A service company that fits out and repairs switchgear runs many small workshops. Its fitters still mark out, drill, tap and saw mounting plates, doors and enclosures by hand. The company builds its own equipment and wants a CNC machining centre for this work, at 40 machines a year.

A usual job is a mounting plate up to 900 mm wide and its enclosure, loaded together from the front and machined in one run. Other jobs are single panels that need the full width. Enclosures are worked on one face while the box stays whole. The work is steel sheet up to 3 mm: holes, threads, cut-outs and engraving.

One fitter loads and runs the machine. Nobody may reach the moving axes from any side, and the head must not fall if one part of its drive breaks. The workshops are dry and heated, with chips and a little oil mist. The company's own fitters do the servicing, with hand tools and parts from ordinary suppliers. The control cabinet is a separate project and stands beside the machine.

| Need | Target or limit |
|---|---|
| Largest panel | 2,200 x 1,500 mm |
| Enclosure | up to 1,000 mm wide, 200 to 1,250 mm deep |
| Mass of the work | 200 kg |
| Feed force at the drill | 1,400 N |
| Traverse across the panel, both ways | at least 50 m/min |
| Hole position | within 0.2 mm |
| Tools ready for use | at least 18, in ISO 7388-1 size 30 holders |
| Loading height | at most 450 mm |
| Floor space in work | 4,000 x 3,500 mm |
| Mass | at most 1,800 kg |
| Supply | 400 V three-phase, 10 kW; air at 6 bar |
| Cost without control cabinet | 60,000 euros |

# The design

**A box 1,250 mm deep decides the layout**

On a flat bed, the spindle would have to work on a sheet at bed height and also on top of a box 1,250 mm high. That means more than a metre of feed stroke on a tall portal. I stand the work upright instead. Every face to be drilled then lies in one plane, the box reaches backward through the frame, and 219 mm of feed is enough.

The machine leans back by 5 degrees, so a loose panel rests against its backing while the fitter clamps it. The sill, which is the lower datum, stands 400 mm above the floor.

A thin panel needs backing and a box needs a hole, so the backing is two doors. The left one is 1,059 mm wide and the right one 1,355 mm. A plate lies on the shut left door while an enclosure stands in the open right bay. With both shut, they back a full-width panel. A fixed grid would have to be lifted out for every box.

**Carrying the spindle past 1,500 mm of panel**

A column travels along the front and the head climbs it. The column could stand on a base rail alone, or run on a rail at each end. Its core is a 250 x 200 x 8 tube with I = 44 x 10^6 mm4 against the drill's thrust.

- Base rail only, drilling 1,633 mm above it: 1,400 x 1,633³ / (3 x 210,000 x 44 x 10^6) = 0.22 mm, before the carriage tilts.
- Rails at both ends, 1,938 mm apart: 1,400 x 1,938³ / (48 x 210,000 x 44 x 10^6) = 0.02 mm.

I take two rails. The spindle hangs 35 mm outside the left runner blocks, which stand 395 mm from the right ones. The left blocks therefore take 1,400 x 430 / 395 = 1,520 N, which is light work for size 25.

**Four drives**

At 50 m/min, a screw of 40 mm lead turns at 1,250 rpm. A plain 40 mm bar clamped over 2,998 mm whirls at 60 x 3.56 x 0.010 x 5,170 / 2.998² = 1,230 rpm. So the X screw stands still and its nut turns, in two angular contact bearings.

| Axis | Needs | Gets |
|---|---|---|
| X, column | about 300 kg (estimate) at 5 m/s²: 1,500 N | 6.4 N m x 2 (belt) x 2π / 0.040 x 0.9 = 1,800 N |
| Y, head | about 65 kg (estimate): 640 N to hold | 6.4 x 2π / 0.032 x 0.9 = 1,130 N |
| Z, feed | 1,400 N | 1.27 x 2π / 0.005 x 0.9 = 1,440 N |
| Depth bar | to push a box up to the clamps | 4 N m on Tr20 x 4 screws, about 1,800 N |

The Y screw may turn, because it is only 1,862 mm between bearings. It needs 1,563 rpm, and a plain 32 mm bar whirls at about 2,550. Its motor hangs beside it on a belt and has a 12 N m brake. If the belt broke, that brake would hold nothing, so a second one sits on the screw itself: 8 x 2π / 0.032 = 1,570 N.

Elastomer sleeves stop the column at the ends of the X screw, and dampers stop the head.

**Holding sheet with air clamps and hand-set beams**

Seven air swing clamps press the panel's lower edge against the doors. Two clamping beams of slotted profile press its upper part to the doors with air strips. Each beam runs on a single rail at its outer end, so a steel hook at its free end runs behind a T-shaped strip on the left door and takes the thrust there.

The fitter sets the beams by hand, the left one with a worm winch and the right one on a spring balancer. Powered beams would add two axes, and the cost aim rules them out.

Each door has six 60 x 40 x 3 ribs. If one rib takes the whole thrust at mid-span, the left door's (969 mm) bends 0.5 mm and the right door's (1,275 mm) 1.1 mm. The stress is at most 1,400 x 1,275 / 4 / 8,460 = 53 MPa.

The table stands on 40 x 70 x 3 bearers. With 1,000 N at the middle of a 1,545 mm span, a bearer sinks 1.0 mm. All 2,000 N there would load it to 2,000 x 1,545 / 4 / 10,700 = 72 MPa, against a yield of 235.

**Processes for 40 machines a year**

At this number no mould or casting pattern pays. Welded tube also suits the cost aim better than a cast bed.

| Pieces | Material | Process and what it asks |
|---|---|---|
| Frame, doors, guards, column core | S235 | sawn tube and laser-cut plate, welded; rail pads milled in line afterwards |
| Covers, fascia, trays | DC01 | laser and bend; one thickness per cover |
| Carriage plates, saddle, slide, housings | aluminium 6061-T6 | milled from plate |
| Clamping beams, depth bar | aluminium 6063-T6 | stock 40 mm slotted profile, sawn |
| Backing strips | aluminium 6063-T6 | own extrusion; 22 per machine fill a die's first order |
| Tool forks, suction hood | acetal | milled, turned |
| Beam hooks | C45 | milled |
| Guard panes | polycarbonate | routed |

Accuracy comes from three things: the pads' milled edges, which the rails are set against; the sill's top edge, ground after welding; and dowel holes reamed once the column has been set square.

**Tools, chips and people**

Twenty-one acetal forks at 76 mm pitch stand left of the work. They grip the holders by their standard groove, and the spindle fetches its own tools. A hood with a brush ring slides 90 mm toward the work, round the cutter, and draws back to clear the forks. The runner blocks have wipers against chips; whether they, the belts and the polycarbonate panes stand the oil mist is to be checked with their makers.

Polycarbonate guards close the sides. Light curtains close the front, which a fitter with a 200 kg box needs open. A full cabin would cost more and block loading, but the curtains alone don't protect enough, so a sliding screen has to join them.

Bought parts include the 5.5 kW spindle, servos, rails, screws, brakes, cylinders and curtains.

**Cables and hoses**

Three energy chains in series (bend radii 150, 75 and 75 mm) lead from a connector box behind the end post to the head. The thickest cable in the small chains is 9.5 mm, so it bends at 7.9 diameters and must be a chain-rated type. The suction hose hangs in a loop and climbs the column in its own channel.

**Building and servicing it**

1. Weld, mill the pads, coat, set on feet.
2. Fit sill clamps, depth drive, table, doors, beams and rack.
3. Fit the X rails, then lower the X drive in as one unit.
4. Build the column on a bench, screw it on from the front, square it and dowel it.
5. Lay the X and Y chains, build up the head with its own chain, then fit covers and guards.

The belt motors slide in slots, so a belt is tensioned with hand tools. The X belt runs round the standing screw, so a new one goes on only with the screw's left end support taken off. The guards swing out for access.

**Against the brief**

The model below still lacks the changes named here; the rail clamp, the front screen, the rear fence and the backing strips' plastic face hold up its release.

| Target | Verdict |
|---|---|
| Panel 2,200 x 1,500 mm | held, and within the travel of 2,548 x 1,675; missed along the clamped edge and over the backing strips, see below |
| Plate 900 mm wide beside an enclosure | met: 958 mm up to the bay's clamping beam |
| Enclosure 1,000 wide, 200 to 1,250 deep | met: over 1,100 wide, 134 to 1,406 deep |
| Work 200 kg | met for the bearers by calculation; the 5 mm table sheet between them is to be tested |
| Feed 1,400 N | met for the seconds that a hole takes, from the motor's peak of about 4,200 N; if the hood presses with its full 200 N, only about 1,240 N is left as a continuous force |
| 50 m/min | met: at 50 the Y screw's 1,563 rpm are 61% of the plain bar's 2,550, which leaves room for its thinner thread root. The drives are laid out for 60, with the Y screw at 1,875 rpm, which is to be checked against the screw maker's limit |
| 0.2 mm | to be tested |
| 18 tools | met: 21 |
| Loading height 450 mm | met: 400 |
| Floor 4,000 x 3,500 mm | open: about 3,600 x 3,160 without the rear fence and the front screen, guards closed; whether both fit into the 340 mm of depth left is to be checked once they are drawn |
| Mass 1,800 kg | open: about 1,600 without the rail clamp, front screen and rear fence; whether the 200 kg left are enough for them is to be checked by weighing |
| 400 V, 10 kW, air at 6 bar | voltage and air met; power met by calculation. All motors at full power would give 5.5 + 2 + 1.5 + 0.4 + 0.2 = 9.6 kW at their shafts, and more than 0.4 kW of losses comes on top. The controller therefore holds the spindle to 3 kW and each servo to its rated power, which doesn't slow the traverse: 3 + 2 + 1.5 + 0.4 + 0.2 = 7.1 kW, with 2.9 kW left for losses and the 24 V supply. The draw is to be tested |
| Head held if a part breaks | met for the belt, the motor or one brake, on the estimated mass; missed for the ball screw and its nut, which have no second path. The head needs a spring-applied clamp on a Y rail that closes at every stop and when a sensor on the head finds it outrunning its screw; the runner blocks stand only 56 mm apart, so the clamp's room, its force and the drop are to be worked out |
| No reach to moving axes | missed from behind and in front: a bay with its door open has no guard at its back, so the rear needs a fence from guard to guard, with an interlocked gate, and with the winch's crank and the emergency stop button in reach from outside. The front curtain alone fails by sum: a hand at 2 m/s gets 2,000 x 1 / 5 = 400 mm in while the column stops, and the head passes about 130 mm behind it, so the locked screen named below must keep hands out too. Front and sides are then to be tested with measured stopping times |
| 60,000 euros | not costed; tube frame and hand-set beams serve it, while the front screen, rear fence and rail clamp add to it; all parts are to be priced before release |

Weak spots, all still open:

- A beam covers 35 mm of the panel's top edge, and the 32 mm chuck needs 16 more. Nothing within 51 mm of that edge can be drilled until the panel is turned. On the right, the enclosure clamps hang lower and keep the drill out of some patches down to about 190 mm, where the hood meets the heads of their drawn-in rods. Will the buyer accept a second run for these holes?
- A hole over a backing strip runs the drill into the aluminium behind the panel. The strips cover about a fifth of each door's width. They need a replaceable plastic face in front of their T-slots, deep enough for the drill's tip, and the door plates must move back by as much. The face's depth and hold, and the room for the doors' hinges, bolts and ribs, are to be worked out. Strips of PVC all through would not hold the toggle clamps: at 400 N a clamp pulls its foot with 400 x 99 / 40 = 990 N, and the slot's 3.5 mm side walls see 495 x 3.3 x 6 / (12 x 3.5²) + 495 / (12 x 3.5) = 78 MPa. Aluminium bears that, but a 1 kN clamp would load it to 196 MPa, past its yield of about 170. The clamps therefore press with 400 N at most, still over twice a swing clamp's 170 N. The guide strip has to stay metal for the beams' hooks, so a hole over it needs the panel shifted.
- The doors' give spoils engraving depth under a hard feed, though not hole position. The depth's tolerance is to be asked of the buyer, and the give under the engraving force worked out; if it is too much, the doors need deeper ribs.
- Light curtains don't stop a thrown chip or a broken cutter. The front needs a polycarbonate screen that stays locked until spindle and axes stand still, in leaves that slide behind one another until a 2,200 mm panel fits through; it adds cost.
- Both beams must be right up before the left door opens. Even then, the right one's fittings hang 7 mm below the top of a 1,500 mm panel, which has to be tucked in behind them. If the buyer doesn't want that, these fittings must become shorter.
- The suction hose dips into the rear zone of the lying light curtain, so that zone only counts at the start. During a run, nobody standing there is seen: either the locked screen must keep people out of it, or the hose must be led clear.

design.py (build123d, millimetres) builds the pieces and their assembly, and ends with product, the parts list, where each made piece names the folder of its shop programs. Its other words: bodies: what moves as one, the first standing still; joins: how the copies of a body hold; joints: a tree, each at 0 in the pose drawn; stops: copies that meet at the end of a range; loops: pins that close a linkage; couples: gears, screws, belts and cables; springs: their two ends; cables: drawn only; order: each copy with the way it comes from, and how far; show: about six seconds of the product at work; carries: the load of its use; yearly: how many are made in a year; spec: the ratings, loads, sizes and flows of such a product; drives: what moves each axis; tools: tool points with their payload; unit: two parts of one bought reducer or screw; tolerances: datums, sizes and fits that matter, by piece. Part 1 of 7:

FILE: design.py
import math
from functools import cache
from typing import NamedTuple

from build123d import *


# ModCenter: a machining centre for enclosures and mounting plates.
# Machine coordinates: x along the front, y backward from the work plane, z up from the sill.
# The column and the head take their x from the spindle, and the head its z too.
LEFT, RIGHT, FRONT, BACK, DOWN, UP = (-1, 0, 0), (1, 0, 0), (0, -1, 0), (0, 1, 0), (0, 0, -1), (0, 0, 1)
LEAN, SILL_HEIGHT = 5, 400  # the machine leans back, so that panels lie against the wall
WORK_WIDTH = 2400
SPINDLE_X, SPINDLE_Z = 2290, 1450
HOOD_STROKE = 90
FRAME = Pos(0, 0, SILL_HEIGHT) * Rot(-LEAN, 0, 0)
COLUMN = FRAME * Pos(SPINDLE_X, 0, 0)
HEAD = COLUMN * Pos(0, 0, SPINDLE_Z)
FLOOR = Location()


class Tube(NamedTuple):
    w: float
    h: float
    wall: float


class Guide(NamedTuple):
    """A profile rail and its runner block."""
    w: float
    h: float
    screw: int
    hole: float
    sink: float
    block: tuple  # length, width, height over the rail's seat
    pattern: tuple  # along, across
    thread: int


class Support(NamedTuple):
    """A foot-mounted bearing unit for the end of a screw."""
    bore: int
    centre: int
    size: tuple  # length, width, height
    pattern: tuple  # along, across


class Servo(NamedTuple):
    flange: int
    pilot: int
    circle: int
    screw: int
    length: int
    shaft: tuple  # diameter, length


class Dowel(NamedTuple):
    d: int
    length: int


class Taps(NamedTuple):
    """Tapped holes of a bought unit."""
    d: int
    mouths: list
    way: tuple
    depth: float


# Standard parts
PITCH = {3: 0.5, 4: 0.7, 5: 0.8, 6: 1, 8: 1.25, 10: 1.5, 12: 1.75, 20: 2.5}
CLEARANCE = {3: 3.4, 4: 4.5, 5: 5.5, 6: 6.6, 8: 9, 10: 11}
COUNTERBORE = {3: 6.5, 4: 7.5, 5: 9.5, 6: 11, 8: 14, 10: 17.5}
CAP_HEAD = {3: 5.5, 4: 7, 5: 8.5, 6: 10, 8: 13, 10: 16}
HEX_KEY = {3: 2.5, 4: 3, 5: 4, 6: 5, 8: 6, 10: 8}
RIVET_NUT, RIVET_HEAD = {4: (6, 11), 5: (7, 13), 6: (9, 15), 8: (11, 17)}, 1  # hole and length; depth of the countersunk head
CLINCH_HOLE = 5.4  # for a self-clinching nut M4
DOWEL_D, DOWEL_GRIP = 12, 0.04  # ISO 2338 m6, pressed in
DOWEL_HOLE = DOWEL_D - DOWEL_GRIP
RAIL_25 = Guide(23, 22, 6, 7, 9, (84, 70, 36), (45, 57), 8)  # ISO 12090 size 25, flange block
RAIL_20 = Guide(20, 17.5, 5, 6, 8.5, (78, 44, 30), (36, 32), 5)  # ISO 12090 size 20, narrow block
RAIL_15 = Guide(15, 15, 4, 4.5, 5.3, (61, 34, 28), (26, 26), 4)  # ISO 12090 size 15, narrow block
RAIL_PITCH, LIGHT_RAIL_PITCH, RUNNING_PLAY = 60, 180, 0.03
RAIL_TAPE = (13, 0.3)  # closes the screw holes of the X rails
BK12, BK15 = Support(12, 25, (25, 60, 43), (13, 46)), Support(15, 28, (27, 70, 48), (15, 54))
SERVO_130, SERVO_60 = Servo(130, 110, 145, 8, 230, (22, 58)), Servo(60, 50, 70, 4, 115, (14, 30))
GEARMOTOR_60 = SERVO_60._replace(length=190)
BELT_PITCH, BELT_BACK = 5, 2  # HTD 5M
BELT_SET, PILOT_PLAY = 5, 1  # a motor slides so far either way in its slots, to take its belt and to tension it
SLOT_GRID, SLOT_MOUTH, SLOT_LIP, SLOT_DEPTH = 40, 8, 4.5, 12  # slotted profile, 40 series, slot 8
BUFFER_D, BUFFER_L, BUFFER_GAP, WAVE_GAP = 20, 30, 5, 0.7
PLUNGER_D, PLUNGER_THREAD, PLUNGER_STROKE, PLUNGER_PLAY = 8, 16, 10, 0.1  # indexing plunger M16 x 1.5

# Welded frame
BOTTOM_BEAM, TOP_BEAM, POST = Tube(200, 100, 6), Tube(200, 140, 6), Tube(140, 140, 5)
SIDE_BEAM, LEG, BRACE = Tube(140, 70, 4), Tube(100, 100, 4), Tube(60, 60, 6)
TABLE_BEAM, BEARER = Tube(100, 100, 6), Tube(40, 70, 3)
BEAM_X, BEAM_Y = (-210, 2950), (-45, 155)
BASE_Z, LINTEL_Z = (-175, -75), (1730, 1870)
POST_X, POST_Y = (-115, 2475, 2860), (15, 155)
OPENING = (POST_X[0] + POST.w / 2, POST_X[1] - POST.w / 2)
MIDDLE = sum(OPENING) / 2
TABLE_X = (MIDDLE - 400, MIDDLE + 400)
LEG_X = (*POST_X, *TABLE_X)
TOE_Y, TOE_SLOPE, SIDE_END, STUB_END = -181, 30, 880, 100
SIDE_Z = BASE_Z[0] - SIDE_BEAM.h
LEG_Y, LEG_LENGTH = TOE_Y + LEG.h / 2, 95
LEDGE_WIDTH, LEDGE_LENGTH, CAP_T = 200, 136, 4
BRACE_RUN, BRACE_SLOPE, BRACE_BUFFER_AT = 600, 60, 230
CROSS_Y, TABLE_Y = 770, (32, 1800)
REAR_FOOT_Y, FOOT_PLATE, BALL_HEIGHT = 815, (92, 20), 20
FOOT_SEATS = [(x, LEG_Y, SIDE_Z - LEG_LENGTH) for x in LEG_X] + [(x, REAR_FOOT_Y, SIDE_Z) for x in POST_X[::2]] + [(x, TABLE_Y[1] - TABLE_BEAM.w / 2, BASE_Z[0]) for x in TABLE_X]
PAD_W, PAD_T, PAD_EDGE = 40, 10, 3  # pads are milled in line after welding, with an edge that their rail is set against
PAD_JOINT, X_PAD_SCREWS, Y_PAD_SCREWS, DEPTH_PAD_SCREWS = 12, (8, 9, 9, 9, 9, 8), (8,) * 4, (2,) * 4  # a rail lies on a row of pads, each within the mill's travel
DRAIN_X, DRAIN_Z, DRAIN_D = range(265, 2100, 440), -100, 12
INFILL_Y, INFILL_TOP = POST_Y[1] - 2 * POST.wall, 1712
FASCIA_Y, FASCIA_Z, COVER_T = (-119, 240), (1938, 2078), 2
FASCIA_X = (BEAM_X[0] - 8, BEAM_X[1] + 8)
FASCIA_LIP = Tube(40, 20, 2)
TRAY_X, TRAY_Y, TRAY_Z = (-180, 1500, 2700), 455, 1795

# Sill, its clamps and stops
SILL_X, SILL_Y, LEDGE_BAR = (-110, 2500), (-3, 5), (1218, 25, 20)
CHIP_GAP, CHIP_PITCH = (70, 6), 196
CLAMP_X, CLAMP_Z, CLAMPS_UP = (57, 196, 399, 757, 1332, 1569, 2009), -38, 3
FINGER_T, FINGER_PAD, FINGER_FLATS, FINGER_SOCKET, FLATS_PLAY = 12, 3, 8, 7, 0.16
CLAMP_LIFT, CLAMP_PULL = 14, 2  # a finger's stroke either way from a 3 mm panel
SWING_FLANGE, SWING_SCREW_X = (52, 32, 10), (-20, 20)
STOP_X, STOP_R, STOP_T = (308, 1202), 15, 12
STOP_Z = BASE_Z[1] + STOP_R
NOSE, NOSE_SEAT, NOSE_PLAY = (20, 20, 7), 6, 0.05  # width, height and depth of a stop's nose; how deep it sits in the sill
NOTCH_DEPTH, STOP_SHOULDER = NOSE_SEAT + 0.5, 25
STOP_BUSH, STOP_BUSH_FLANGE = (10, 9.5), (15, 1)  # seats the stop's spring, and ends the pull on the sill's back
STOP_PULL, STOP_SPRING_L = (STOP_SHOULDER - (SILL_Y[1] - SILL_Y[0]) - length for length in (STOP_BUSH[1], STOP_BUSH_FLANGE[1]))
STOP_SPRING, STOP_SPRING_COILS, STOP_SPRING_FREE = (12.5, 1), 4, 22  # outside and wire
DATUM_X, BAY_X, DATUM_H = 10, 1065, 40
PANEL, ENCLOSURE = (549, 3, 740), (790, 600, 290)

# Tool rack
TOOLS, TOOL_PITCH, TOOL_X, TOOL_Z, TOOL_EXIT = 21, 76, -118, 70, 23
TOOL_LENGTH, FORK_T, FORK_GRIP, FORK_PLAY = 90, 8, 0.7, 0.05
FLANGE_D, GROOVE_D, GROOVE_W, GROOVE_AT, GROOVE_FLANK = 50, 44.3, 3.75, 11.1, 30  # ISO 7388-1 size 30, with its 60 degree groove
RACK_BAR, RACK_X, RACK_Y, RACK_Z = 30, -169, -110, (-60, 1690)
TOOL_Y = RACK_Y - FORK_T / 2 - GROOVE_AT
RACK_BLOCK_Z = (10, 564, 1096, 1552)

# Doors
DOOR_TUBE, DOOR_Z, DOOR_T, STRIP_T = Tube(40, 30, 3), (4, 1703), 4, 12
DEEP_STILE, DOOR_RIB = Tube(40, 80, 4), Tube(60, 40, 3)  # the ribs take the drill's thrust to the hinges and the latch stile
WIDE_STILE = DEEP_STILE._replace(w=50)  # the left door's latch stile reaches behind the guide strip
RIB_Z, RIB_SCREWS = (215, 445, 675, 905, 1130, 1400), ((762, 1), (513, 4))  # x and rib of each screw
DOOR_BACK, RIB_BACK, STILE_BACK = (STRIP_T + DOOR_T + depth for depth in (DOOR_TUBE.h, DOOR_RIB.w, DEEP_STILE.h))
PIVOT_X, PIVOT_Y, PIVOT_PLAY, LUG_R, LUG_T = (-29, 2389), 70, 0.3, 13, 12
LUG_Z, DOOR_STOP_X = (DOOR_Z[0], 817, 1630), (860, 1540)
DOOR_BUFFER = (40, PIVOT_X[0] + PIVOT_Y - DOOR_BACK - POST_X[0] - BRACE.w / 2)  # the lean swings an unbolted door against it
DOOR_X = ((PIVOT_X[0], 1030), (1034, PIVOT_X[1]))
STILE_X = ((-9, 1010), (1054, 2369))
DOOR_SCREW_Z, TOP_SCREW_X = (143, 432, 722, 1010, 1300), ((80, 509, 936), (1130, 1710, 2290))
STRIP_W, STRIP_L, STRIP_Z = 20, 1410, (70, 130)
STRIP_SLOT = (7, 3, 13, 4.5)  # mouth and lip, width and depth of the T-slot
GRIP_SLOT, GRIP_SLOT_X, GRIP_SLOT_Z = (110, 30), (367, 1940), 560
STRIP_X = ((51, 130, 219, 324, 410, 495, 600, 711, 821, 930), tuple(range(1100, 2350, 112)))
WIDE_STRIP_X, GUIDE_STRIP_X, FOOT_STRIP_X, FOOT_STRIP_Z = 740, 991, ((20, 945), (1080, 2340)), 14
GUIDE_STRIP_W, GUIDE_HEAD_T, GUIDE_STEM_W = 14, 4, 8  # a T
GUIDE_STRIP_Z, GUIDE_SCREW_Z = (8, 1694), range(57, 1680, 60)  # it ends below the hooks of the raised beams
GUIDE_HOLE = 6  # wide holes in the door's plate let the strip be lined up
BOLT_X, BOLT_Y, BOLT_LIFT, BOLT_HOLE = (STILE_X[0][1], STILE_X[1][0]), STILE_BACK + 9, 20, 10.5
LOCK_DOOR_Z, DRUM_R, WIRE_Y = 370, 13, BOLT_Y + 14  # a quarter turn from the front draws both bolts of a door by their wires
STRUT_ARM, STRUT_FOOT, STRUT_Z, STRUT_EYE = (150, RIB_BACK + 20), (36, 530), RIB_Z[0] + LUG_T / 2, 10  # a gas spring balances each door against the lean
STRUT_TUBE, STRUT_ROD = 245, 270
DOOR_SWITCH, DOOR_SWITCH_SCREW_X = (40, 25, 24), (-12, 12)
TAG_T, TAG_GAP, TAG_Z = 8, 3, (-8, 21, 35)  # a tag's foot, nose and top over the middle of the door's rail
QUICK_CLAMP_X, QUICK_FOOT_Z = (STRIP_X[0][1], STRIP_X[0][4]), 50
DOORS = (FRAME, FRAME * Pos(PIVOT_X[1], PIVOT_Y, 0) * Rot(0, 0, -90) * Pos(-PIVOT_X[1], -PIVOT_Y, 0))

# Clamping beams; each has its own z, down from its top edge
GUIDE_X, GUIDE_Z = (-65, 2434), (45, 1725)
CLAMP_BEAM_Z, CLAMP_BEAM_Y = (1578, 442), (-55, -15)
CARRIAGE_W, CARRIAGE_H, CARRIAGE_BLOCK_Z, LOCK_X, LOCK_Z = 44, 245, (-60, -200), 4, -140
REBATE = (14, 30)  # lets the cutters pass on their way out of the rack
PANEL_BEAM_X, BAY_BEAM_X = (GUIDE_X[0] + CARRIAGE_W / 2, 962), (968, GUIDE_X[1] - CARRIAGE_W / 2)
SLOT_Z, FITTING_T = (-20, -60, -100), 10
ANCHOR_X = -10  # two screws close the upper slots at the panel beam's left end, and keep the fittings' nuts in them
BEAMS = tuple(FRAME * Pos(0, 0, z) for z in CLAMP_BEAM_Z)
VALVES = ((0, 338, 0), (1, 1437, 0), (1, 1979, 0), (1, 1108, 1), (1, 2265, 0))  # beam, x, slot
# each of the bay's two cushions slides back over the enclosure on two rods, and is drawn under the beam before the door shuts
BOX_SIDE_X, CUSHION, CUSHION_AT, CUSHION_Z = (BAY_X, BAY_X + ENCLOSURE[0] + 2), (90, 35, 30), 55, -137
CUSHION_PLATE_T, CUSHION_STROKE, CUSHION_ROD_Z, CUSHION_ROD, ROD_SINK = 16, 55, (-140, -215), (12, 80), 10
SIDE_SCREW_Z, CUSHION_PORT_X, KNOB_X = -180, 1835, (1780, 1896)
AIR_STRIP_X, AIR_STRIP_W, AIR_STRIP_STROKE = ((-25, 955), (1020, 2400)), 30, 5  # on the back of each beam
COUPLING_PINS = [(1010, z) for z in (-20, -57)]
BALANCER_AT, BALANCER, BALANCER_DRUM, EYE_Z = (2555, POST_Y[0], 1610), (184, 90), 170, -225  # carries the bay's beam
REACH_BLOCK, REACH_Z, REACH_SCREW_Z, SHOE_X = 35, (-233, -122), (-163, -192), 995.5
HOOK_H, HOOK_ARM_Y, HOOK_R, HOOK_PLAY = 22, (0.5, 7.5), 4.5, (0.8, 0.3)  # its play beside the guide strip's stem and behind its head
HOOK_NECK_X, HOOK_SCREW_X, HOOK_END_X = (25, 33), (43, 66), 75  # from the middle of the guide strip
WINCH_AT, CRANK_R = (-370, 250, 1040), 55  # as far out as the left guard
ROPE_X, ROPE_Y, ROPE_Z, ROPE_BUSH_HEAD, CRANK_LIFT = -190, -25, 1770, 3, 30  # lift for one turn

# Table and depth bar
TABLE_W, TABLE_T, BEARER_SPAN = 760, 5, 480
TABLE_SHEET_X = (MIDDLE - 800, MIDDLE, MIDDLE + 800)
BEARER_Y = (100, 1735)
DEPTH_BAR_L, DEPTH_BAR_Z, DEPTH_PAD_T = 1480, 165, 3
DEPTH_FACE = SILL_Y[0] + ENCLOSURE[1]
DEPTH_RAIL_Y, DEPTH_SUPPORT_Y, DEPTH_SCREW_X = (180, 1610), (125, 1725), 70
DEPTH_SCREW_Z, DEPTH_LEAD, DEPTH_TEETH = BASE_Z[1] + BK15.centre, 4, 28
SHOE_Y, SHOE_TOP, SHOE_W = DEPTH_FACE + DEPTH_PAD_T + 80, -10, 48
DEPTH_SEAT = BASE_Z[1] + PAD_T
DEPTH_BLOCK_Y, TIE_Z = (SHOE_Y, SHOE_Y + 90), (DEPTH_SEAT + RAIL_20.block[2], -25)
DEPTH_BELT_Y, BELT_GUARD_Y = DEPTH_SUPPORT_Y[1] + 23, (1778, 1786)
IDLER_D, IDLER_AT, IDLER_SET = 22, (-70, 10), 8  # from the second screw; the idler is set up or down in a slot

# X axis
X_RAIL_X, X_RAIL_Z = (-180, 2920), (-133, 1805)
X_BLOCK_X, PLATE_T = (35, 430), 20
X_SEAT = BEAM_Y[0] - PAD_T
CARRIAGE_Y = (X_SEAT - RAIL_25.block[2] - PLATE_T, X_SEAT - RAIL_25.block[2])
X_SCREW_Y, X_SCREW_Z, X_SCREW_D, X_LEAD, X_JOURNAL = 15, 1953, 40, 40, 30
X_SUPPORT_X, X_SUPPORT_W = (-158, 2900), 60
X_SLEEVE, X_SLEEVE_TUBE, X_END = (60, 80), (60.3, 10), 2420  # a sleeve at each end of the screw stops the column from full speed in 21 mm
X_SUPPORT_Z, X_SUPPORT_FOOT = LINTEL_Z[1] + PAD_T, 21  # on a welded pad
X_HOUSING_X, X_HOUSING_R, X_PLATE_T = (150, 210), 72, 15
X_BEARING, X_TEETH, X_CENTRES, X_PULLEY_X = (75, 115, 20), (72, 36), 162.5, 95  # 7015, belt 600-5M
X_SHIM, PULLEY_W, DEPTH_PULLEY_W = 0.5, 32, 18
X_MOTOR_Y = X_SCREW_Y + X_CENTRES
CAM_X, SWITCH_AT = 90, (-52, 95, LINTEL_Z[1] + 88)
FLAG_D, FLAG_L, SWITCH_GAP = 12, 100, 2
FLAG_AT = (SWITCH_AT[1] - SWITCH_GAP - FLAG_D / 2 - X_SCREW_Y, SWITCH_AT[2] - X_SCREW_Z, X_HOUSING_X[0] - X_PLATE_T)

# Column and Y axis
CORE = Tube(250, 200, 8)
CORE_X, CORE_Z = (210, 460), (-170, 1850)
CORE_Y = (CARRIAGE_Y[0] - PAD_T - CORE.h, CARRIAGE_Y[0] - PAD_T)
BACK_PAD_X, BACK_PAD_H, COLUMN_SCREW_X, LIFTING_HOLE = (150, 492), 80, (163, 478), (40, 1620)
Y_RAIL_Y, Y_RAIL_Z, Y_BLOCK_Z = (-165, -282), (-140, 1800), (-70, 70)
Y_ENDS, Y_DAMPER, Y_STRIKER, Y_STOP_T = (-10, 1665), (40, 38), (40, 40, 60), 30  # the dampers give 16 mm before a block reaches its rail's end
Y_SEAT = CORE_X[0] - PAD_T
Y_SCREW_X, Y_SCREW_Y, Y_SCREW_D, Y_LEAD, Y_JOURNAL = 250, -395, 32, 32, 25
Y_BEARING_Z, Y_BEARING_T, Y_PLATE_T, Y_LOCK_NUT_T = (-92, 1770), 12, 15, 15
FK25, FK25_FLANGE, FK25_SEAT = (63, 80, 57), 27, 63.04  # pilot, bolt circle, length
BRAKE, BRAKE_BORE, BRAKE_FLANGE_T = (105, 90, 43), 20, 18  # outside, bolt circle, length; on the screw's lower end
Y_MOTOR_X, Y_MOTOR_Z, Y_PULLEY_Z, Y_TEETH = 395, 1790, 1814, 36  # belt 470-5M
Y_NUT, Y_NUT_Z, Y_BRACKET_H = (58, 92, 74, 80), -10, 50  # body, flange, bolt circle, length
CASING_X, CASING_Y, CASING_Z = (193, 500), (-480, -125), (-178, 1823)
CAP_Y, CAP_Z, CHEEK_Z = -342, 2062, 1872
STAY_Z, STAY_SCREW_X, STAY_T = (-74, 1722), (313, 340, 485), 10
UPPER_STAY_Y = CASING_Y[0] + COVER_T + STAY_T  # its back
CHANNEL_X, CHANNEL_Y, HOSE_D = (485, 570), -570, 50

# Head and Z axis
SPINDLE_SIZE, NOSE_Y, NOSE_D, NOSE_L, BODY_L, FAN_L = 142, -275, 80, 120, 245, 110
SLIDE_X = (SPINDLE_SIZE / 2, SPINDLE_SIZE / 2 + PLATE_T)
SPINDLE_DOWEL_Y, SPINDLE_DOWEL_SPAN = -490, 162  # the spindle's foot has a hole for one dowel and a slot for the other
SADDLE_X = (Y_SEAT - RAIL_25.block[2] - PLATE_T, Y_SEAT - RAIL_25.block[2])
Z_SEAT = SLIDE_X[1] + RAIL_15.block[2]
SADDLE_Y, SLIDE_Y, SLIDE_H = (-695, -127), (-600, -380), 234
WINDOW_Y, WINDOW_Z = (-440, -320), (116, 164)  # the cables' way through the saddle
Z_RAIL_Y, Z_RAIL_Z, Z_BLOCK_Y = (-600, -180), (-95, 95), (-565, -415)
Z_SCREW_X, Z_LEAD, Z_SUPPORT_Y, Z_NUT_Y, Z_PLATE_T = SADDLE_X[0] - BK12.centre, 5, (-628, -300), -560, 12
SHROUD_X, SHROUD_Y, SHROUD_Z, SHROUD_T = (-170, 258), (-890, -200), (-128, 175), 1.5
SHROUD_NOTCH, SHROUD_BOW, SHROUD_CORNER = -495, 18, 25
HOOD_D, HOOD_BORE, YOKE_Y = 116, 92, (NOSE_Y - 112, NOSE_Y - 78)
DUCT, DUCT_Z, CUFF_Y = Tube(60, 30, 2), -93, -712
DUCT_SCREW_X, SLEEVE_D, SLEEVE_WALL = (-20, 20), 8, 1.5
CYLINDER_AT = (-SPINDLE_SIZE / 2, YOKE_Y[0], -43)
DECK_T, DECK_Y, DECK_Z = 4, (-620, -385), SPINDLE_SIZE / 2
BOX_AT, BOX, BOARD = (-108, -545, DECK_Z + DECK_T), (80, 120, 55), (56, 92, 1.6)
BOARD_R, BOARD_HOLES = 2, [(x, y) for x in (-23, 23) for y in (-41, 41)]
OILER_AT = (-112, -420, DECK_Z + DECK_T)
FILLER_D, NOZZLE_Y, BRUSH_L, BRUSH_GAPS = 64, NOSE_Y - 42, 18, (6, 20)


class Chain(NamedTuple):
    """An energy chain as it lies: both runs go along +x from the middle of the bend, the fixed one in its trough."""
    radius: float
    fixed: float
    moving: float
    w: float
    h: float
    link: float
    trough: tuple
    screws: tuple

    @property
    def reach(self):
        return self.radius + self.h / 2 + CHAIN_PLAY + TROUGH_T


CHAIN_PLAY, TROUGH_T, CHAIN_END_L = 0.2, 3, 50
X_CHAIN = Chain(150, 160, 1265, 180, 60, 75, (-1300, 260), (-1200, -500, 200))
Y_CHAIN = Chain(75, 125, 750, 70, 22, 35, (-740, 250), (-640, 140))
Z_CHAIN = Chain(75, 210, 200, 46, 22, 30, (-10, 240), (95, 215))
X_CHAIN_X, X_CHAIN_Y, Y_CHAIN_X, Z_CHAIN_Y, Z_CHAIN_Z = 1230, 352, 300, -770, 145
DECK_FLANGE_X = SADDLE_X[0] - 2 * Z_CHAIN.reach

# Guards; they stand plumb, and each has its origin on the floor under its hinge
GUARD_X, GUARD_Y, GUARD_DEPTH, GUARD_Z = (-340, 3085), 185, 1210, (160, 1900)
GUARD_TUBE, GUARD_CAP_T, ARM_T, PANE_T, PANE_GAP = Tube(40, 50, 2.5), 10, 15, 5, 10
PANE_PLAY = 3  # a pane stands in its lower clamps, and may grow so far in the upper ones
GUARD_SHOULDER, THRUST_T, GUARD_TAIL, GUARD_PIN_L = 20, 4, 100, 28
GUARD_PIN_AT, GUARD_INDEX_R = (GUARD_TAIL - DOWEL_D, -(GUARD_TUBE.w + DOWEL_D) / 2), 80
SHIM_T = GUARD_SHOULDER - THRUST_T - ARM_T - WAVE_GAP
ARM_Z = (GUARD_Z[0] - GUARD_SHOULDER + WAVE_GAP + ARM_T / 2, GUARD_Z[1] + GUARD_SHOULDER / 2)  # the lower arm carries the guard, the upper one only guides it
GUARDS = tuple(Pos(x, GUARD_Y, 0) for x in GUARD_X)
PANE_CLAMP_Y, PANE_CLAMP_Z = (-855, -195), (755, 1305)
CURTAIN_Z, LYING_CURTAIN_Y, CURTAIN_OFF = (375, 1585), (-1135, -405), 32
GROMMET_Y, GROMMET_D = (-1165, -120), 12
OUTRIGGER_Y, OUTRIGGER_Z = -85, -215
CONNECTOR_BOX_AT, CONNECTOR_BOX = (POST_X[2], POST_Y[1], 1300), (160, 120, 300)
LOOM_PITCH, PIPE_AT, EARTH_LUG_T = 15, (45, 146), 1
SOCKET_X, SOCKET_Y, INLET_X, G_HALF = (-45, 5), 68, 55, (20.955, 1.814)  # size 10 B housings, and a G1/2 port
SOCKET_Z = -CONNECTOR_BOX[2] / 2


def lay(origin, along, up):
    return Plane(origin, x_dir=along, z_dir=up).location


def aim(origin, way):
    return Plane(origin, z_dir=way).location


def span(pair):
    return pair[1] - pair[0]


def mid(pair):
    return (pair[0] + pair[1]) / 2


def about(centre, size):
    return (centre - size / 2, centre + size / 2)


def grid(xs, ys, zs):
    return [(x, y, z) for x in xs for y in ys for z in zs]


def ring(circle, angles):
    return [(circle / 2 * math.cos(math.radians(a)), circle / 2 * math.sin(math.radians(a)), 0) for a in angles]


def pitch_d(teeth):
    return teeth * BELT_PITCH / math.pi


def rail_holes(length, pitch=RAIL_PITCH):
    count = int((length - 30) // pitch) + 1
    return [(length - (count - 1) * pitch) / 2 + i * pitch for i in range(count)]


def pads_under(rails, length, pitch, counts):
    """The middles of the rails' pads, each under so many screws."""
    holes = rail_holes(length, pitch)
    return [rail * Pos(holes[sum(counts[:i])] + (count - 1) * pitch / 2, 0, 0) for rail in PLACES[rails] for i, count in enumerate(counts)]


def on_floor(x, y):
    """The ball of a levelling foot whose stem stands at x, y."""
    lean = math.radians(LEAN)
    return FRAME * Pos(x, y, (BALL_HEIGHT - SILL_HEIGHT + y * math.sin(lean)) / math.cos(lean))


def past_ends(rail):
    """Where the buffers stand at the ends of a rail."""
    return (rail[0] - BUFFER_GAP - BUFFER_D / 2, rail[1] + BUFFER_GAP + BUFFER_D / 2)


def travel(rail, blocks, guide):
    """From buffer to buffer."""
    return (rail[0] - BUFFER_GAP - min(blocks) + guide.block[0] / 2, rail[1] + BUFFER_GAP - max(blocks) - guide.block[0] / 2)


def size_of(size):
    standard, rest = size.split(" M")
    return standard, *map(int, rest.split("x"))


def pulley_tap(teeth, bore, width):
    """For the set screw, opposite the key."""
    return Taps(5, [(-pitch_d(teeth) / 2, 0, width / 2)], RIGHT, (pitch_d(teeth) - bore) / 2 + 0.5)


def block_taps(guide):
    return Taps(guide.thread, grid(about(0, guide.pattern[0]), about(0, guide.pattern[1]), [guide.block[2]]), DOWN, guide.thread * 1.5)


X_NUT_X = (X_PULLEY_X - 15, X_HOUSING_X[0] + 2 * X_BEARING[2] + 10)
X_SLEEVE_X = (X_SUPPORT_X[0] + X_SUPPORT_W / 2, X_END + X_NUT_X[1])
X_RANGE = (X_SLEEVE_X[0] + X_SLEEVE[1] - X_NUT_X[0] - SPINDLE_X, X_END - SPINDLE_X)
Y_RANGE = tuple(z - SPINDLE_Z for z in Y_ENDS)
Z_RANGE = travel(Z_RAIL_Y, Z_BLOCK_Y, RAIL_15)
DEPTH_RANGE = travel(DEPTH_RAIL_Y, DEPTH_BLOCK_Y, RAIL_20)

# Tapped holes of bought units
CORNERS = (45, 135, 225, 315)
ROD_TAP = Taps(5, [(0, -FINGER_PAD - FINGER_SOCKET, 0)], BACK, 12)
SLOT_NUT_TAP = Taps(6, [(0, 0, -SLOT_LIP)], DOWN, 6.5)
PANE_CLAMP_TAP = Taps(6, [(0, 0, 0)], UP, 9)
CUSHION_TAPS = Taps(5, grid((-30, 30), [CUSHION[1]], [3]), FRONT, 12)
BRAKE_SCREWS = ring(BRAKE[1], (90, 210, 330))
SPINDLE_TAPS = Taps(5, grid([-48], (-610, -520, -415), [DECK_Z]), DOWN, 12)
FAN_Y = NOSE_Y - NOSE_L - BODY_L
FAN_TAPS = Taps(4, grid((-59, 59), [FAN_Y], (-59, 59)), BACK, 10)
SENSOR_TAPS = Taps(8, grid([-SPINDLE_SIZE / 2 - 50], [-482], (44, 26)), RIGHT, 14)
SPINDLE_SIDE_TAPS = Taps(5, grid([-SPINDLE_SIZE / 2], (-530, -430), [CYLINDER_AT[2]]), RIGHT, 14)
CYLINDER_TAPS = Taps(5, grid([-15], [0], (-20, 20)), FRONT, 10)
BOX_TAPS = Taps(3, [(x, y, 8) for x, y in BOARD_HOLES], DOWN, 7)
LID_TAPS = Taps(4, grid((-34, 34), (-54, 54), [BOX[2] - 10]), DOWN, 12)
OILER_TAPS = Taps(4, grid([0], (-25, 25), [0]), UP, 10)
WINCH_TAPS = Taps(6, grid((-15, 35), [POST_Y[1] + 8 - WINCH_AT[1]], (-75, -25)), BACK, 12)
CRANK_TAP = Taps(5, [(0, 0, 17)], DOWN, 12)
COUPLING_TAPS = Taps(3, grid([11], [0.75], (21.5, 46.5)), BACK, 9)
SOCKET_TAPS = Taps(4, [(x + dx, y, SOCKET_Z) for x in SOCKET_X for dx in (-16, 16) for y in about(SOCKET_Y, 83)], UP, 8)
BRACKET_TAP = Taps(4, [(CURTAIN_OFF + 16, 0, 4)], LEFT, 6.5)

# Where the copies of repeated pieces stand
PLACES = {}
PLACES["Side beam"] = [FRAME * Pos(x, 0, 0) for x in POST_X[::2]]
PLACES["Middle side beam"] = [FRAME * Pos(POST_X[1], 0, 0)]
PLACES["Leg stub"] = [FRAME * Pos(x, 0, 0) for x in TABLE_X]
PLACES["Toe plate"] = [FRAME * Pos(x, TOE_Y, SIDE_Z) * Rot(TOE_SLOPE, 0, 0) for x in POST_X]
PLACES["Ledge"] = [FRAME * Pos(x, TOE_Y, SIDE_Z) * Rot(TOE_SLOPE, 0, 0) for x in TABLE_X]
PLACES["Leg"] = [FRAME * Pos(x, LEG_Y, SIDE_Z - LEG_LENGTH) for x in LEG_X]
PLACES["Foot plate"] = [FRAME * Pos(x, y, z - FOOT_PLATE[1]) for x, y, z in FOOT_SEATS]
PLACES["Foot stem"] = [on_floor(x, y) for x, y, z in FOOT_SEATS]
PLACES["Foot pad"] = [p * Rot(LEAN, 0, 0) for p in PLACES["Foot stem"]]
PLACES["Foot nut"] = [p * Pos(0, 0, -10) for p in PLACES["Foot plate"]]
BRACES = [FRAME * Pos(x, POST_Y[1] + BRACE_RUN, BASE_Z[0]) * Rot(90 - BRACE_SLOPE, 0, 0) for x in POST_X]
PLACES["Table beam"] = [FRAME * Pos(x, 0, 0) for x in TABLE_X]
PLACES["Table bearer"] = [FRAME * Pos(x + side, 0, 0) for x in TABLE_SHEET_X for side in about(0, BEARER_SPAN)]
PLACES["Table sheet"] = [FRAME * Pos(x, 0, 0) for x in TABLE_SHEET_X[::2]]
PLACES["Middle table sheet"] = [FRAME * Pos(MIDDLE, 0, 0)]
PLACES["Bottom beam cap"] = [FRAME * Pos(x, mid(BEAM_Y), mid(BASE_Z)) for x in (BEAM_X[0] - CAP_T, BEAM_X[1])]
PLACES["Top beam cap"] = [FRAME * Pos(x, mid(BEAM_Y), mid(LINTEL_Z)) for x in (BEAM_X[0] - CAP_T, BEAM_X[1])]
PLACES["Side beam cap"] = [FRAME * Pos(x, SIDE_END, SIDE_Z + SIDE_BEAM.h / 2) for x in POST_X]
PLACES["Fascia end"] = [FRAME * Pos(x, 0, 0) for x in (FASCIA_X[0], FASCIA_X[1] - COVER_T)]
PLACES["X rail"] = [FRAME * lay((X_RAIL_X[0], X_SEAT, z), RIGHT, FRONT) for z in X_RAIL_Z]
PLACES["Rail tape"] = PLACES["X rail"]
PLACES["X end pad"], PLACES["X rail pad"] = ([pad for pad, count in zip(pads_under("X rail", span(X_RAIL_X), RAIL_PITCH, X_PAD_SCREWS), X_PAD_SCREWS * 2) if count == size] for size in X_PAD_SCREWS[:2])
PLACES["X runner block"] = [COLUMN * lay((x, X_SEAT, z), RIGHT, FRONT) for z in X_RAIL_Z for x in X_BLOCK_X]
PLACES["X buffer"] = [FRAME * aim((x, BEAM_Y[0], z), FRONT) for z in X_RAIL_Z for x in past_ends(X_RAIL_X)]
PLACES["X screw support"] = PLACES["Support pad"] = [FRAME * Pos(x, X_SCREW_Y, X_SUPPORT_Z) for x in X_SUPPORT_X]
X_AXIS = COLUMN * lay((0, X_SCREW_Y, X_SCREW_Z), BACK, RIGHT)
PLACES["X screw lock nut"] = [FRAME * aim((x + side * X_SUPPORT_W / 2, X_SCREW_Y, X_SCREW_Z), (side, 0, 0)) for x, side in zip(X_SUPPORT_X, (-1, 1))]
PLACES["X screw buffer"] = [FRAME * aim((x, X_SCREW_Y, X_SCREW_Z), RIGHT) for x in X_SLEEVE_X]
PLACES["X bearing outer ring"] = PLACES["X bearing inner ring"] = [X_AXIS * Pos(0, 0, X_HOUSING_X[0] + i * X_BEARING[2]) for i in (0, 1)]
X_MOTOR = COLUMN * lay((X_HOUSING_X[0], X_MOTOR_Y, X_SCREW_Z), DOWN, LEFT)
PLACES["X motor pulley"] = [X_MOTOR * Pos(0, 0, X_HOUSING_X[0] - X_PULLEY_X - PULLEY_W)]
PLACES["Back pad"] = [COLUMN * Pos(0, CORE_Y[1], z) for z in X_RAIL_Z]
PLACES["Y rail"] = [COLUMN * lay((Y_SEAT, y, Y_RAIL_Z[0]), UP, LEFT) for y in Y_RAIL_Y]
PLACES["Y rail pad"] = pads_under("Y rail", span(Y_RAIL_Z), RAIL_PITCH, Y_PAD_SCREWS)
PLACES["Y runner block"] = [HEAD * lay((Y_SEAT, y, z), UP, LEFT) for y in Y_RAIL_Y for z in Y_BLOCK_Z]
Y_STOP_X = (SADDLE_X[1] + CORE_X[0]) / 2
PLACES["Y damper"] = PLACES["Y stop block"] = [COLUMN * lay((Y_STOP_X, mid(Y_RAIL_Y), z - side * (Y_STRIKER[2] / 2 + Y_DAMPER[1])), RIGHT, (0, 0, side)) for z, side in zip(Y_ENDS, (1, -1))]
PLACES["Y bearing unit"] = [COLUMN * lay((Y_SCREW_X, Y_SCREW_Y, z), along, way) for z, along, way in zip(Y_BEARING_Z, (LEFT, RIGHT), (DOWN, UP))]
PLACES["Y bearing plate"] = PLACES["Y bearing ring"] = PLACES["Y bearing unit"]
PLACES["Y lock nut"] = [p * Pos(0, 0, FK25_FLANGE + 0.5) for p in PLACES["Y bearing unit"]]
BRAKE_FLANGE_AT = PLACES["Y bearing unit"][0] * Pos(0, 0, FK25_FLANGE)
BRAKE_AT = BRAKE_FLANGE_AT * Pos(0, 0, BRAKE_FLANGE_T)
Y_MOTOR = COLUMN * Pos(Y_MOTOR_X, Y_SCREW_Y, Y_MOTOR_Z) * Rot(0, 0, 180)
PLACES["Y pulley"] = [COLUMN * Pos(Y_SCREW_X, Y_SCREW_Y, Y_PULLEY_Z), Y_MOTOR * Pos(0, 0, Y_PULLEY_Z - Y_MOTOR_Z)]
Y_NUT_AT = HEAD * Pos(Y_SCREW_X, Y_SCREW_Y, Y_NUT_Z)
PLACES["Cover stay"] = [COLUMN * Pos(0, 0, STAY_Z[0])]
PLACES["Z rail"] = PLACES["Z riser"] = [HEAD * lay((Z_SEAT, Z_RAIL_Y[0], z), BACK, LEFT) for z in Z_RAIL_Z]
PLACES["Z buffer"] = [HEAD * aim((Z_SEAT, y, z), LEFT) for z in Z_RAIL_Z for y in past_ends(Z_RAIL_Y)]
PLACES["Z runner block"] = [HEAD * lay((Z_SEAT, y, z), BACK, LEFT) for z in Z_RAIL_Z for y in Z_BLOCK_Y]
PLACES["Z bearing unit"] = PLACES["Z bearing ring"] = [HEAD * lay((Z_SCREW_X, y, 0), BACK, LEFT) for y in Z_SUPPORT_Y]
Z_AXIS = HEAD * lay((Z_SCREW_X, 0, 0), UP, BACK)
Z_MOTOR = Z_AXIS * Pos(0, 0, SADDLE_Y[0] - Z_PLATE_T)
Z_NUT_AT = Z_AXIS * Pos(0, 0, Z_NUT_Y)
PLACES["Duct cap"] = [HEAD * lay((0, y, DUCT_Z), RIGHT, way) for y, way in ((CUFF_Y - 35, FRONT), (YOKE_Y[1], BACK))]
PLACES["Depth rail"] = [FRAME * lay((x, DEPTH_RAIL_Y[0], DEPTH_SEAT), BACK, UP) for x in TABLE_X]
PLACES["Depth rail pad"] = pads_under("Depth rail", span(DEPTH_RAIL_Y), LIGHT_RAIL_PITCH, DEPTH_PAD_SCREWS)
PLACES["Depth buffer"] = [FRAME * Pos(x, y, BASE_Z[1]) for x in TABLE_X for y in past_ends(DEPTH_RAIL_Y)]
PLACES["Depth runner block"] = [FRAME * lay((x, y, DEPTH_SEAT), BACK, UP) for x in TABLE_X for y in DEPTH_BLOCK_Y]
PLACES["Depth shoe"] = PLACES["Depth tie"] = PLACES["Depth upright"] = [FRAME * Pos(x, SHOE_Y, 0) for x in TABLE_X]
PLACES["Depth lead screw"] = [FRAME * lay((x + DEPTH_SCREW_X, 0, DEPTH_SCREW_Z), RIGHT, BACK) for x in TABLE_X]
PLACES["Depth nut"] = [p * Pos(0, 0, SHOE_Y - 25) for p in PLACES["Depth lead screw"]]
PLACES["Depth pulley"] = [p * Pos(0, 0, DEPTH_BELT_Y - DEPTH_PULLEY_W / 2) for p in PLACES["Depth lead screw"]]
PLACES["Depth lock nut"] = [p * aim((0, 0, DEPTH_SUPPORT_Y[0] - BK15.size[0] / 2 - 0.5), DOWN) for p in PLACES["Depth lead screw"]]
IDLER = FRAME * aim((TABLE_X[1] + DEPTH_SCREW_X + IDLER_AT[0], DEPTH_BELT_Y, DEPTH_SCREW_Z + IDLER_AT[1]), BACK)
PLACES["Idler nut"] = [IDLER * Pos(0, 0, BELT_GUARD_Y[1] - DEPTH_BELT_Y)]
PLACES["Depth bearing unit"] = PLACES["Depth bearing ring"] = [FRAME * lay((x + DEPTH_SCREW_X, y, DEPTH_SCREW_Z), BACK, UP) for x in TABLE_X for y in DEPTH_SUPPORT_Y]
DEPTH_MOTOR = FRAME * lay((TABLE_X[0] + DEPTH_SCREW_X, TABLE_Y[1] + 10, DEPTH_SCREW_Z), RIGHT, FRONT)
PLACES["Coupling"] = [Z_MOTOR, DEPTH_MOTOR * Rot(0, 0, 180)]
DEPTH_BAR = FRAME * Pos(MIDDLE, DEPTH_FACE + DEPTH_PAD_T, DEPTH_BAR_Z)
PLACES["Swing cylinder"] = [FRAME * Pos(x, SILL_Y[0], CLAMP_Z) for x in CLAMP_X]
PLACES["Swing cylinder piston"] = [p * Pos(0, -CLAMP_LIFT * (i >= CLAMPS_UP), 0) for i, p in enumerate(PLACES["Swing cylinder"])]
PLACES["Swing cylinder rod"] = PLACES["Clamp finger"] = [p * Rot(0, 90 * (i >= CLAMPS_UP), 0) for i, p in enumerate(PLACES["Swing cylinder piston"])]
PLACES["Ledge bar"] = [FRAME * Pos(x, 0, 0) for x in about(MIDDLE, LEDGE_BAR[0] + 2)]
PLACES["Swing stop"] = [FRAME * Pos(x, SILL_Y[0], STOP_Z) for x in STOP_X]
PLACES["Stop spring"] = [p * aim((0, span(SILL_Y), 0), BACK) for p in PLACES["Swing stop"]]
PLACES["Stop shoulder screw"] = PLACES["Stop bush"] = [p * aim((0, STOP_SHOULDER, 0), BACK) for p in PLACES["Swing stop"]]
PLACES["Tool fork"] = [FRAME * Pos(TOOL_X, RACK_Y, TOOL_Z + i * TOOL_PITCH) for i in range(TOOLS)]
PLACES["Tool holder"] = [FRAME * aim((TOOL_X, TOOL_Y, TOOL_Z + i * TOOL_PITCH), BACK) for i in range(TOOLS)]
PLACES["Rack block"] = [FRAME * Pos(RACK_X, POST_Y[0], z) for z in RACK_BLOCK_Z]
PLACES["Hinge lug"] = [FRAME * Pos(x, PIVOT_Y, z) * Rot(0, 0, turn) for x, turn in zip(PIVOT_X, (180, 0)) for z in LUG_Z]
PLACES["Door stop"] = [FRAME * Pos(x, 0, 0) for x in DOOR_STOP_X]
PLACES["Hinge pin"] = PLACES["Hinge lug"]
PLACES["Door lug"] = [door * lay((x, PIVOT_Y, z + LUG_T * 1.5), along, up) for door, x, along, up in zip(DOORS, PIVOT_X, (RIGHT, LEFT), (UP, DOWN)) for z in LUG_Z]
STILES = [door * Pos(x, 0, 0) for door, xs in zip(DOORS, STILE_X) for x in xs]
PLACES["Left hinge stile"], PLACES["Left latch stile"], PLACES["Latch stile"], PLACES["Right hinge stile"] = ([stile] for stile in STILES)
PLACES["Left door rib"], PLACES["Right door rib"] = ([door * Pos(0, 0, z) for z in RIB_Z] for door in DOORS)
PLACES["Door lock case"] = PLACES["Door lock drum"] = [door * lay((x, STILE_BACK, LOCK_DOOR_Z), RIGHT, BACK) for door, x in zip(DOORS, BOLT_X)]
PLACES["Door switch"] = [FRAME * Pos(x, STRIP_T, LINTEL_Z[0]) for x in DOOR_STOP_X]
STRUT_ENDS = [(FRAME * lay((x - side * STRUT_FOOT[0], STRUT_FOOT[1], STRUT_Z), (-side, 0, 0), UP), door * lay((x + side * STRUT_ARM[0], STRUT_ARM[1], STRUT_Z), FRONT, UP)) for door, x, side in zip(DOORS, PIVOT_X, (1, -1))]
PLACES["Strut lug"] = [lug for ends in STRUT_ENDS for lug in ends]
STRUTS = [[Plane(a.position, x_dir=b.position - a.position, z_dir=Plane(FRAME).z_dir).location * Pos(0, 0, STRUT_EYE / 2) for a, b in (ends, ends[::-1])] for ends in STRUT_ENDS]
PLACES["Strut pin"] = [lug * Pos(0, 0, STRUT_EYE) for lug in PLACES["Strut lug"]]
PLACES["Left door rail"], PLACES["Right door rail"] = ([door * Pos(0, 0, z) for z in (DOOR_Z[1] - DOOR_TUBE.w / 2, DOOR_Z[0] + DOOR_TUBE.w / 2)] for door in DOORS)
PLACES["Door switch tag"] = [door * Pos(x, DOOR_BACK, DOOR_Z[1] - DOOR_TUBE.w / 2) for door, x in zip(DOORS, DOOR_STOP_X)]
PLACES["Backing strip"] = [door * Pos(x, 0, STRIP_Z[i % 2]) for door, xs in zip(DOORS, STRIP_X) for i, x in enumerate(xs)]
GUIDE_STRIP_AT = DOORS[0] * Pos(GUIDE_STRIP_X, 0, 0)
PLACES["Door buffer"] = [brace * aim((side * BRACE.w / 2, 0, BRACE_BUFFER_AT), (side, 0, 0)) for brace, side in zip(BRACES, (1, -1))]
PLACES["Door bolt case"] = PLACES["Door bolt"] = [door * Pos(x, BOLT_Y, z) * Rot(0, turn, 0) for door, x in zip(DOORS, BOLT_X) for z, turn in ((DOOR_Z[0], 0), (LINTEL_Z[0] - DOOR_Z[0], 180))]
PLACES["Quick clamp"] = [FRAME * Pos(x, 0, PANEL[2]) for x in QUICK_CLAMP_X]
PLACES["Guide rail"] = [FRAME * lay((x, POST_Y[0], GUIDE_Z[0]), UP, FRONT) for x in GUIDE_X]
PLACES["Guide runner block"] = [beam * lay((x, POST_Y[0], z), UP, FRONT) for beam, x in zip(BEAMS, GUIDE_X) for z in CARRIAGE_BLOCK_Z]
CARRIAGES = [beam * Pos(x, 0, 0) for beam, x in zip(BEAMS, GUIDE_X)]
PLACES["Lock screw"], PLACES["Lock lever"] = ([p * lay((LOCK_X, POST_Y[0] - RAIL_20.h, LOCK_Z), DOWN, FRONT)] for p in CARRIAGES)
PLACES["Guide buffer"] = [FRAME * aim((GUIDE_X[1], POST_Y[0], GUIDE_Z[0] - BUFFER_D / 2), FRONT)]
PLACES["Hand valve"] = [BEAMS[beam] * Pos(x, CLAMP_BEAM_Y[0], SLOT_Z[slot]) for beam, x, slot in VALVES]
CUSHION_UNITS = [BEAMS[1] * Pos(x, 0, 0) for x in BOX_SIDE_X]
PLACES["Reach block"] = [unit * Pos(-side * REACH_BLOCK / 2, CLAMP_BEAM_Y[0], 0) for unit, side in zip(CUSHION_UNITS, (1, -1))]
PLACES["Cushion rod"] = [p * aim((0, ROD_SINK, z), FRONT) for p in PLACES["Reach block"] for z in CUSHION_ROD_Z]
PLACES["Rod plunger"] = [p * aim((0, 23, CUSHION_ROD_Z[1] - CUSHION_ROD[0] / 2 + 0.03), DOWN) for p in PLACES["Reach block"]]
SHOE_AT = BEAMS[1] * Pos(SHOE_X, CLAMP_BEAM_Y[0], 0)
PLACES["Beam hook"] = [beam * Pos(GUIDE_STRIP_X, 0, SLOT_Z[0]) * Rot(0, turn, 0) for beam, turn in zip(BEAMS, (180, 0))]
SIDE_SCREW_AT = BEAMS[1] * lay((BAY_X + ENCLOSURE[0], CUSHION[1] + CUSHION_PLATE_T / 2, SIDE_SCREW_Z), UP, RIGHT)

AIR_STRIPS = [beam * Pos(x[0], CLAMP_BEAM_Y[1], SLOT_Z[2]) for beam, x in zip(BEAMS, AIR_STRIP_X)]
BALANCER_CASE, EYE_AT = FRAME * lay(BALANCER_AT, RIGHT, FRONT), CARRIAGES[1] * lay((CARRIAGE_W / 2, mid(CLAMP_BEAM_Y), EYE_Z), UP, RIGHT)
PLACES["Air cushion"] = [unit * Pos(side * CUSHION_AT, 0, CUSHION_Z) for unit, side in zip(CUSHION_UNITS, (1, -1))]
PLACES["Guard arm"] = [guard * lay((0, 0, z), along, up) for guard, along, up in zip(GUARDS, (RIGHT, LEFT), (UP, DOWN)) for z in ARM_Z]
PLACES["Thrust washer"] = [guard * Pos(0, 0, GUARD_Z[0] - THRUST_T) for guard in GUARDS]
PLACES["Guard shim"] = [p * Pos(0, 0, -SHIM_T) for p in PLACES["Thrust washer"]]
PLACES["Guard stop pin"] = [guard * aim((side * GUARD_PIN_AT[0], GUARD_PIN_AT[1], z - up * ARM_T / 2), (0, 0, up)) for guard, side in zip(GUARDS, (1, -1)) for z, up in zip(ARM_Z, (1, -1))]
PLACES["Guard wave washer"] = [guard * aim((0, 0, ARM_Z[0] - ARM_T / 2 - 0.1), DOWN) for guard in GUARDS]
PLACES["Plunger case"] = [guard * aim((0, GUARD_INDEX_R, GUARD_Z[0]), DOWN) for guard in GUARDS] + [BEAMS[0] * aim((x, CLAMP_BEAM_Y[0] - FITTING_T - 5, z), BACK) for x, z in COUPLING_PINS]
PLACES["Plunger pin"] = [p * Pos(0, 0, -PLUNGER_STROKE * (i >= len(GUARDS))) for i, p in enumerate(PLACES["Plunger case"])]
PLACES["Guard shoulder screw"] = [guard * aim((0, 0, z), way) for guard in GUARDS for z, way in ((GUARD_Z[0] - GUARD_SHOULDER, DOWN), (GUARD_Z[1] + GUARD_SHOULDER, UP))]
PLACES["Outrigger"] = PLACES["Outrigger flange"] = [FRAME * lay((x + side * SIDE_BEAM.w / 2, OUTRIGGER_Y, OUTRIGGER_Z), BACK, (side, 0, 0)) for x, side in zip(POST_X[::2], (-1, 1))]
OUTRIGGER_L = POST_X[0] - SIDE_BEAM.w / 2 - GUARD_X[0] - GUARD_TUBE.w / 2
PLACES["Guard rear post"] = PLACES["Guard top rail"] = PLACES["Guard bottom rail"] = PLACES["Guard pane"] = list(GUARDS)
PLACES["Guard front post"] = [guard * Pos(0, -GUARD_DEPTH, 0) * Rot(0, 0, turn) for guard, turn in zip(GUARDS, (0, 180))]
PLACES["Guard hinge cap"], PLACES["Guard post cap"] = ([guard * Pos(0, y, z) for guard in GUARDS for z in (GUARD_Z[0], GUARD_Z[1] - GUARD_CAP_T)] for y in (0, -GUARD_DEPTH))
PANE_Z = (GUARD_Z[0] + GUARD_CAP_T + GUARD_TUBE.h, GUARD_Z[1] - GUARD_CAP_T - GUARD_TUBE.h)
PLACES["Pane clamp"] = [guard * p for guard in GUARDS for p in [lay((0, y, z), RIGHT, way) for z, way in zip(PANE_Z, (UP, DOWN)) for y in PANE_CLAMP_Y] + [lay((0, -GUARD_TUBE.h / 2, z), RIGHT, FRONT) for z in PANE_CLAMP_Z]]
PLACES["Upright light curtain"] = [p * Pos(GUARD_TUBE.w / 2 + CURTAIN_OFF, 0, CURTAIN_Z[0]) for p in PLACES["Guard front post"]]
PLACES["Lying light curtain"] = [guard * lay((0, y, GUARD_Z[0] + GUARD_CAP_T - CURTAIN_OFF), along, BACK) for guard, along in zip(GUARDS, (RIGHT, LEFT)) for y in LYING_CURTAIN_Y[:1]]
PLACES["Curtain bracket"] = [p for guard, post in zip(GUARDS, PLACES["Guard front post"]) for p in [post * lay((GUARD_TUBE.w / 2, 0, z), RIGHT, way) for z, way in zip(CURTAIN_Z, (DOWN, UP))] + [guard * lay((0, y, GUARD_Z[0] + GUARD_CAP_T), DOWN, way) for y, way in zip(LYING_CURTAIN_Y, (FRONT, BACK))]]
GROMMET_Z = PANE_Z[0] - GUARD_TUBE.h / 2
PLACES["Grommet"] = [guard * aim((side * GUARD_TUBE.w / 2, y, GROMMET_Z), (side, 0, 0)) for guard in GUARDS for y in GROMMET_Y for side in (-1, 1)]
RESET_AT = PLACES["Guard front post"][0] * lay((0, -GUARD_TUBE.h / 2, 1825), RIGHT, FRONT)
WINCH, CYLINDER, JUNCTION = FRAME * Pos(*WINCH_AT), HEAD * Pos(*CYLINDER_AT), HEAD * Pos(*BOX_AT)
PLACES["Supply socket"] = [FRAME * Pos(*CONNECTOR_BOX_AT) * Pos(x, SOCKET_Y, SOCKET_Z) for x in SOCKET_X]
BOARD_AT = JUNCTION * Pos(0, 0, BOX_TAPS.mouths[0][2]) * Rot(0, 0, 180)
PLACES["Clamp sensor"] = [HEAD * aim(mouth, LEFT) for mouth in SENSOR_TAPS.mouths]
PLACES["Rope bush"] = [FRAME * aim((ROPE_X, BEAM_Y[1], ROPE_Z), FRONT), FRAME * aim((GUIDE_X[0], ROPE_Y, LINTEL_Z[0]), UP)]
PLACES["Duct sleeve"] = [HEAD * Pos(x, mid(YOKE_Y), DUCT_Z - DUCT.h / 2) for x in DUCT_SCREW_X]
PLACES["Oil nozzle"] = [HEAD * lay((-HOOD_D / 2, NOZZLE_Y, 0), UP, LEFT)]
PLACES["Filler plug"] = [HEAD * Pos(*OILER_AT[:2], SHROUD_Z[1])]
PLACES["Earth lug"] = [FRAME * lay((POST_X[2] + 25, POST_Y[1], 1010), UP, BACK), COLUMN * lay((CORE_X[1], -280, 1600), UP, RIGHT)]
HEAD_VALVE = HEAD * Pos(DECK_FLANGE_X, -480, 105)
X_CHAIN_AT = FRAME * lay((X_CHAIN_X, X_CHAIN_Y, TRAY_Z + X_CHAIN.reach), RIGHT, FRONT)
Y_CHAIN_AT = COLUMN * lay((Y_CHAIN_X + Y_CHAIN.reach, Y_SCREW_Y, SPINDLE_Z + Y_NUT_Z + (Y_BRACKET_H + CHAIN_END_L) / 2 - Y_CHAIN.moving), UP, FRONT)
Z_CHAIN_AT = HEAD * lay((SADDLE_X[0] - Z_CHAIN.reach, Z_CHAIN_Y, Z_CHAIN_Z), BACK, UP)
